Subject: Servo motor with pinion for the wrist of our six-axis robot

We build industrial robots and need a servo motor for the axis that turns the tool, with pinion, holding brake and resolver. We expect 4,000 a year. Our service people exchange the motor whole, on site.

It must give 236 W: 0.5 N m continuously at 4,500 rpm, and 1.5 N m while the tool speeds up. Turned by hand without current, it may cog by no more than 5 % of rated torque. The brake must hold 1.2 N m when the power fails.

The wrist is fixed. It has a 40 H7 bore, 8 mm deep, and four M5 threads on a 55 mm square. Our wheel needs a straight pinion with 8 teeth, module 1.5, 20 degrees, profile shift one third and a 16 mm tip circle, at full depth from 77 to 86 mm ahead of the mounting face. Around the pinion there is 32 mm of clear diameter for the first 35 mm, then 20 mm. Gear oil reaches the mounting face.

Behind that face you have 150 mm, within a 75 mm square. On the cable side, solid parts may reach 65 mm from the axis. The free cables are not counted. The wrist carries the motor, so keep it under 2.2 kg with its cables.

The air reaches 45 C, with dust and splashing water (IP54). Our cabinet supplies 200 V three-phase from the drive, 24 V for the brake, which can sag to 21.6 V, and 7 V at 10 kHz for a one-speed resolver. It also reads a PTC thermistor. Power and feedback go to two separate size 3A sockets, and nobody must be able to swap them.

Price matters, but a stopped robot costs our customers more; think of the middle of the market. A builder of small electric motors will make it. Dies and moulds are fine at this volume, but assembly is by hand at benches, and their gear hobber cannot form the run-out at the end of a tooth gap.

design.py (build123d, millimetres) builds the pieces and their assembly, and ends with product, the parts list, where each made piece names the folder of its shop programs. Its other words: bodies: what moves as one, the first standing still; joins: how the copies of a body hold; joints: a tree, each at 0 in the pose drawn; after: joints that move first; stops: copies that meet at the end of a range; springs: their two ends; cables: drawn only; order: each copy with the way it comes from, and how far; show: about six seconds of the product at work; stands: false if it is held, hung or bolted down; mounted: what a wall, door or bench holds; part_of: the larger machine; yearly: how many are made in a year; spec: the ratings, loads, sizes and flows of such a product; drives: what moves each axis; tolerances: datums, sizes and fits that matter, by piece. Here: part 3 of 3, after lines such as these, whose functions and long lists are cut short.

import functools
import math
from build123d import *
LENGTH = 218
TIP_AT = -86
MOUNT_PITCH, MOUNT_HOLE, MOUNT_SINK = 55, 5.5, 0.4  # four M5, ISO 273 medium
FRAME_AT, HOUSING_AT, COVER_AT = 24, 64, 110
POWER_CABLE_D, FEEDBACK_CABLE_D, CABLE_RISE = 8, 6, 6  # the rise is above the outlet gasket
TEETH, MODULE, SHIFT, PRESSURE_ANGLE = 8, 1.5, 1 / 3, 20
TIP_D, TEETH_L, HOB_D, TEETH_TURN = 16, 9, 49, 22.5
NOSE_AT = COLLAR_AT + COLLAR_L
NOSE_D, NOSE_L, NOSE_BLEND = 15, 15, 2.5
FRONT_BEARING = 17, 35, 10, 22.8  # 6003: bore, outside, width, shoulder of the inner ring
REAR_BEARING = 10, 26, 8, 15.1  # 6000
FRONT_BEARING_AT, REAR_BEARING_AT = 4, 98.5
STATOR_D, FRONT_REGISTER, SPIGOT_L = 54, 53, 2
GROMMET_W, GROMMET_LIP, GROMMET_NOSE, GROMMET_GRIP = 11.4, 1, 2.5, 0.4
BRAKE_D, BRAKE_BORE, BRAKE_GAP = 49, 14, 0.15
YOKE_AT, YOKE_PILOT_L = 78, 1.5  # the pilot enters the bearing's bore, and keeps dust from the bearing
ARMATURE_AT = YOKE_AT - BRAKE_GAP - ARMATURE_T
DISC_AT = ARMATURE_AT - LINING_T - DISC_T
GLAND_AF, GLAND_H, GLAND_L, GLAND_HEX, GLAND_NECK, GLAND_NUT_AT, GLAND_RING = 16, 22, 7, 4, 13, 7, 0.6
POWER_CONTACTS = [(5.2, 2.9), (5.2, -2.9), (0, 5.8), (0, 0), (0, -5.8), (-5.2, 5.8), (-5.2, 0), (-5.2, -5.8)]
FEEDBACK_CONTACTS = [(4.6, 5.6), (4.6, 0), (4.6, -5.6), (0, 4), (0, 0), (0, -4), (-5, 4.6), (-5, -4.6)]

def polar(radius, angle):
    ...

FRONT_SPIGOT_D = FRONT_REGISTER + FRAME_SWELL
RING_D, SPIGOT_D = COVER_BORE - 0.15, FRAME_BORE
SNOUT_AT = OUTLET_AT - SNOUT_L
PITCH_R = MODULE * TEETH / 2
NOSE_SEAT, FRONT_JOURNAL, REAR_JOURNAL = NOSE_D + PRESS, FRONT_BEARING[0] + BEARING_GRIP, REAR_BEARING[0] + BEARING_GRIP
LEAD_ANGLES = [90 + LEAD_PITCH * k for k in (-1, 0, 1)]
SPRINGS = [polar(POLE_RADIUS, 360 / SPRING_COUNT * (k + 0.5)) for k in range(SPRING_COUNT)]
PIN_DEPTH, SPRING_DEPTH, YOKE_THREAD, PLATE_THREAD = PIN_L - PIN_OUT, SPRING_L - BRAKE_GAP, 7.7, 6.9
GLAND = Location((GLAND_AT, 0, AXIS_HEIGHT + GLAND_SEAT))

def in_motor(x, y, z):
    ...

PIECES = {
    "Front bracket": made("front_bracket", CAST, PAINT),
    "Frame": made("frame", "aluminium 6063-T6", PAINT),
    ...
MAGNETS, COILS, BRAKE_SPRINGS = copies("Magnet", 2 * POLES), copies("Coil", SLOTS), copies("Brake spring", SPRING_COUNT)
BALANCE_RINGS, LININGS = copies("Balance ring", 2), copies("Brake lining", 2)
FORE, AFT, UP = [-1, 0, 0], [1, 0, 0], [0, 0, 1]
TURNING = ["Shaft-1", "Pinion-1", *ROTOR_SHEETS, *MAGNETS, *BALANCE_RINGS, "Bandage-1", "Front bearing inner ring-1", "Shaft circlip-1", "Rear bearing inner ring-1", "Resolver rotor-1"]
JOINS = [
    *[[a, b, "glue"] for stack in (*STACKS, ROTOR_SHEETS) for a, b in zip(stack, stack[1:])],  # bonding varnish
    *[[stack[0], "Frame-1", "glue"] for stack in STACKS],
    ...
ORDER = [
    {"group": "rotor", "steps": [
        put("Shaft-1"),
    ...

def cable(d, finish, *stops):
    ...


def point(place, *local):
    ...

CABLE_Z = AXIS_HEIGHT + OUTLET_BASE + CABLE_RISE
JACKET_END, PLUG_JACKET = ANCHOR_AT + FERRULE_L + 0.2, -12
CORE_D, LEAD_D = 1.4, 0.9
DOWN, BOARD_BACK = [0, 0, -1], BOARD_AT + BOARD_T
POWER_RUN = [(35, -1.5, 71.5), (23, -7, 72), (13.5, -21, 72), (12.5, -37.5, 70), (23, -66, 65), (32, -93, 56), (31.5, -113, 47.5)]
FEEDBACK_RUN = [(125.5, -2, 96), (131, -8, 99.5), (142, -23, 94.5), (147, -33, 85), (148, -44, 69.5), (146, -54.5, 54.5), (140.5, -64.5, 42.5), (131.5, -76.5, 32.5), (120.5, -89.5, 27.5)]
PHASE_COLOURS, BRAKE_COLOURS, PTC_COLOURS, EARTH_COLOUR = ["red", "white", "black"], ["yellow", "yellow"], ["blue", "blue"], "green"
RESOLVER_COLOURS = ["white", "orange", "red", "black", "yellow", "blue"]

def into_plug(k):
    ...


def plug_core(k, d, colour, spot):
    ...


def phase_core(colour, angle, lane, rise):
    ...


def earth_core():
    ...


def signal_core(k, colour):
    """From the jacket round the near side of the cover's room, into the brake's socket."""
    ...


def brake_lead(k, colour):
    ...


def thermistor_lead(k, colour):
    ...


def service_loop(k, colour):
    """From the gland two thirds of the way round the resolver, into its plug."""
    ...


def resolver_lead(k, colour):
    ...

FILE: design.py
CABLES = [
    cable(POWER_CABLE_D, "black rubber", ([JACKET_END, 0, CABLE_Z], FORE), ([SNOUT_AT - GROMMET_NOSE, 0, CABLE_Z], FORE), *[[list(spot)] for spot in POWER_RUN], *into_plug(0)),
    cable(FEEDBACK_CABLE_D, "black rubber", (point(GLAND, 0, 0, -GLAND_L), UP), (point(GLAND, 0, 0, GLAND_H), UP), *[[list(spot)] for spot in FEEDBACK_RUN], *into_plug(1)),
    *[phase_core(*core) for core in zip(PHASE_COLOURS, LEAD_ANGLES, (2.9, -1.5, -3), (-1.4, -2.3, -1.2))],
    earth_core(),
    *[signal_core(k, colour) for k, colour in enumerate(BRAKE_COLOURS + PTC_COLOURS)],
    *[brake_lead(k, colour) for k, colour in enumerate(BRAKE_COLOURS)],
    *[thermistor_lead(k, colour) for k, colour in enumerate(PTC_COLOURS, 2)],
    *[lead(k, colour) for lead in (service_loop, resolver_lead) for k, colour in enumerate(RESOLVER_COLOURS)],
    *[plug_core(0, d, colour, spot) for d, colour, spot in zip([CORE_D] * 4 + [LEAD_D] * 4, [*PHASE_COLOURS, EARTH_COLOUR, *PTC_COLOURS, *BRAKE_COLOURS], POWER_CONTACTS)],
    *[plug_core(1, LEAD_D, colour, spot) for colour, spot in zip(RESOLVER_COLOURS, FEEDBACK_CONTACTS)],
]

RATED_TORQUE, PEAK_TORQUE, RPM = 0.5, 1.5, 4500
TOOTH_FORCE = 1000 * PEAK_TORQUE / PITCH_R / math.cos(math.radians(PRESSURE_ANGLE))
RELEASED = {"brake": BRAKE_GAP, "float": BRAKE_GAP / 2}

product = {
    "name": "Robot wrist servo motor with pinion, 236 W",
    "yearly": 4000,
    "part_of": "six-axis industrial robot",
    "stands": False,
    "mounted": ["Front bracket-1"],
    "pieces": PIECES,
    "bodies": {"frame": ["Front bracket-1"], "rotor": TURNING, "armature": ["Brake armature-1"], "disc": ["Brake disc-1", *LININGS]},
    "joins": JOINS,
    "joints": [
        # the brake coil pulls the armature clear, and the springs close it when the current stops
        {"name": "brake", "type": "slide", "on": "frame", "moves": "armature", "at": in_motor(0, 0, ARMATURE_AT), "axis": AFT, "range": [0, BRAKE_GAP]},
        {"name": "shaft", "type": "hinge", "on": "frame", "moves": "rotor", "at": in_motor(0, 0, 0), "axis": AFT, "after": RELEASED},
        {"name": "float", "type": "slide", "on": "rotor", "moves": "disc", "at": in_motor(0, 0, DISC_AT), "axis": AFT, "range": [0, BRAKE_GAP], "after": {"brake": BRAKE_GAP}},
    ],
    "stops": [
        {"joint": "brake", "at": 0, "between": ["Brake armature-1", LININGS[1]]},
        {"joint": "brake", "at": BRAKE_GAP, "between": ["Brake armature-1", "Brake yoke-1"]},
        {"joint": "float", "at": 0, "between": [LININGS[0], "Counter plate-1"]},
        {"joint": "float", "at": BRAKE_GAP, "between": [LININGS[1], "Brake armature-1"]},
    ],
    "springs": [{"copy": name, "from": ["armature", in_motor(*spot, YOKE_AT - BRAKE_GAP)], "to": ["frame", in_motor(*spot, YOKE_AT + SPRING_DEPTH)]} for name, spot in zip(BRAKE_SPRINGS, SPRINGS)],
    "drives": [
        {"joint": "shaft", "by": ["Coil-1", "Magnet-1"], "rated": RATED_TORQUE, "peak": PEAK_TORQUE, "speed": RPM * 6, "brake": True},  # all coils and magnets drive
    ],
    "tolerances": {
        "Shaft": {"features": [
            {"at": [NOSE_SEAT / 2, 0, NOSE_AT - NOSE_L / 2], "size": "h6"},
            {"at": [FRONT_JOURNAL / 2, 0, FRONT_BEARING_AT + FRONT_BEARING[2] / 2], "size": "js5"},
            {"at": [REAR_JOURNAL / 2, 0, REAR_BEARING_AT + REAR_BEARING[2] / 2], "size": "js5"},
        ]},
        "Front bracket": {"features": [{"at": [*polar(FRONT_SPIGOT_D / 2, 45), FRAME_AT + SPIGOT_L / 2], "size": "js6"}]},
        "Rear housing": {"features": [{"at": [0, -SPIGOT_D / 2, HOUSING_AT - SPIGOT_L / 2], "size": "js6"}]},
    },
    "cables": CABLES,
    "order": ORDER,
    "show": [{"move": RELEASED, "seconds": 0.5}, {"move": {"shaft": 1080}, "seconds": 3}, {"move": {"shaft": 0}, "seconds": 2}, {"move": {"brake": 0, "float": 0}, "seconds": 0.5}],
    "spec": {
        "grams": 1920, "size": [LENGTH, None, None], "watts": 236,
        "volts": 200,  # the supply of the axis drive, which meters the current to the coils; the brake has its own 24 V and the resolver 7 V
        "mates": [["Front bracket-1", f"holes {MOUNT_PITCH}"]],
        "loads": [{"on": "Pinion-1", "newtons": round(TOOTH_FORCE), "way": DOWN, "at": in_motor(0, 0, TIP_AT + TEETH_L / 2)}, {"joint": "shaft", "newton_metres": PEAK_TORQUE}],
    },
}
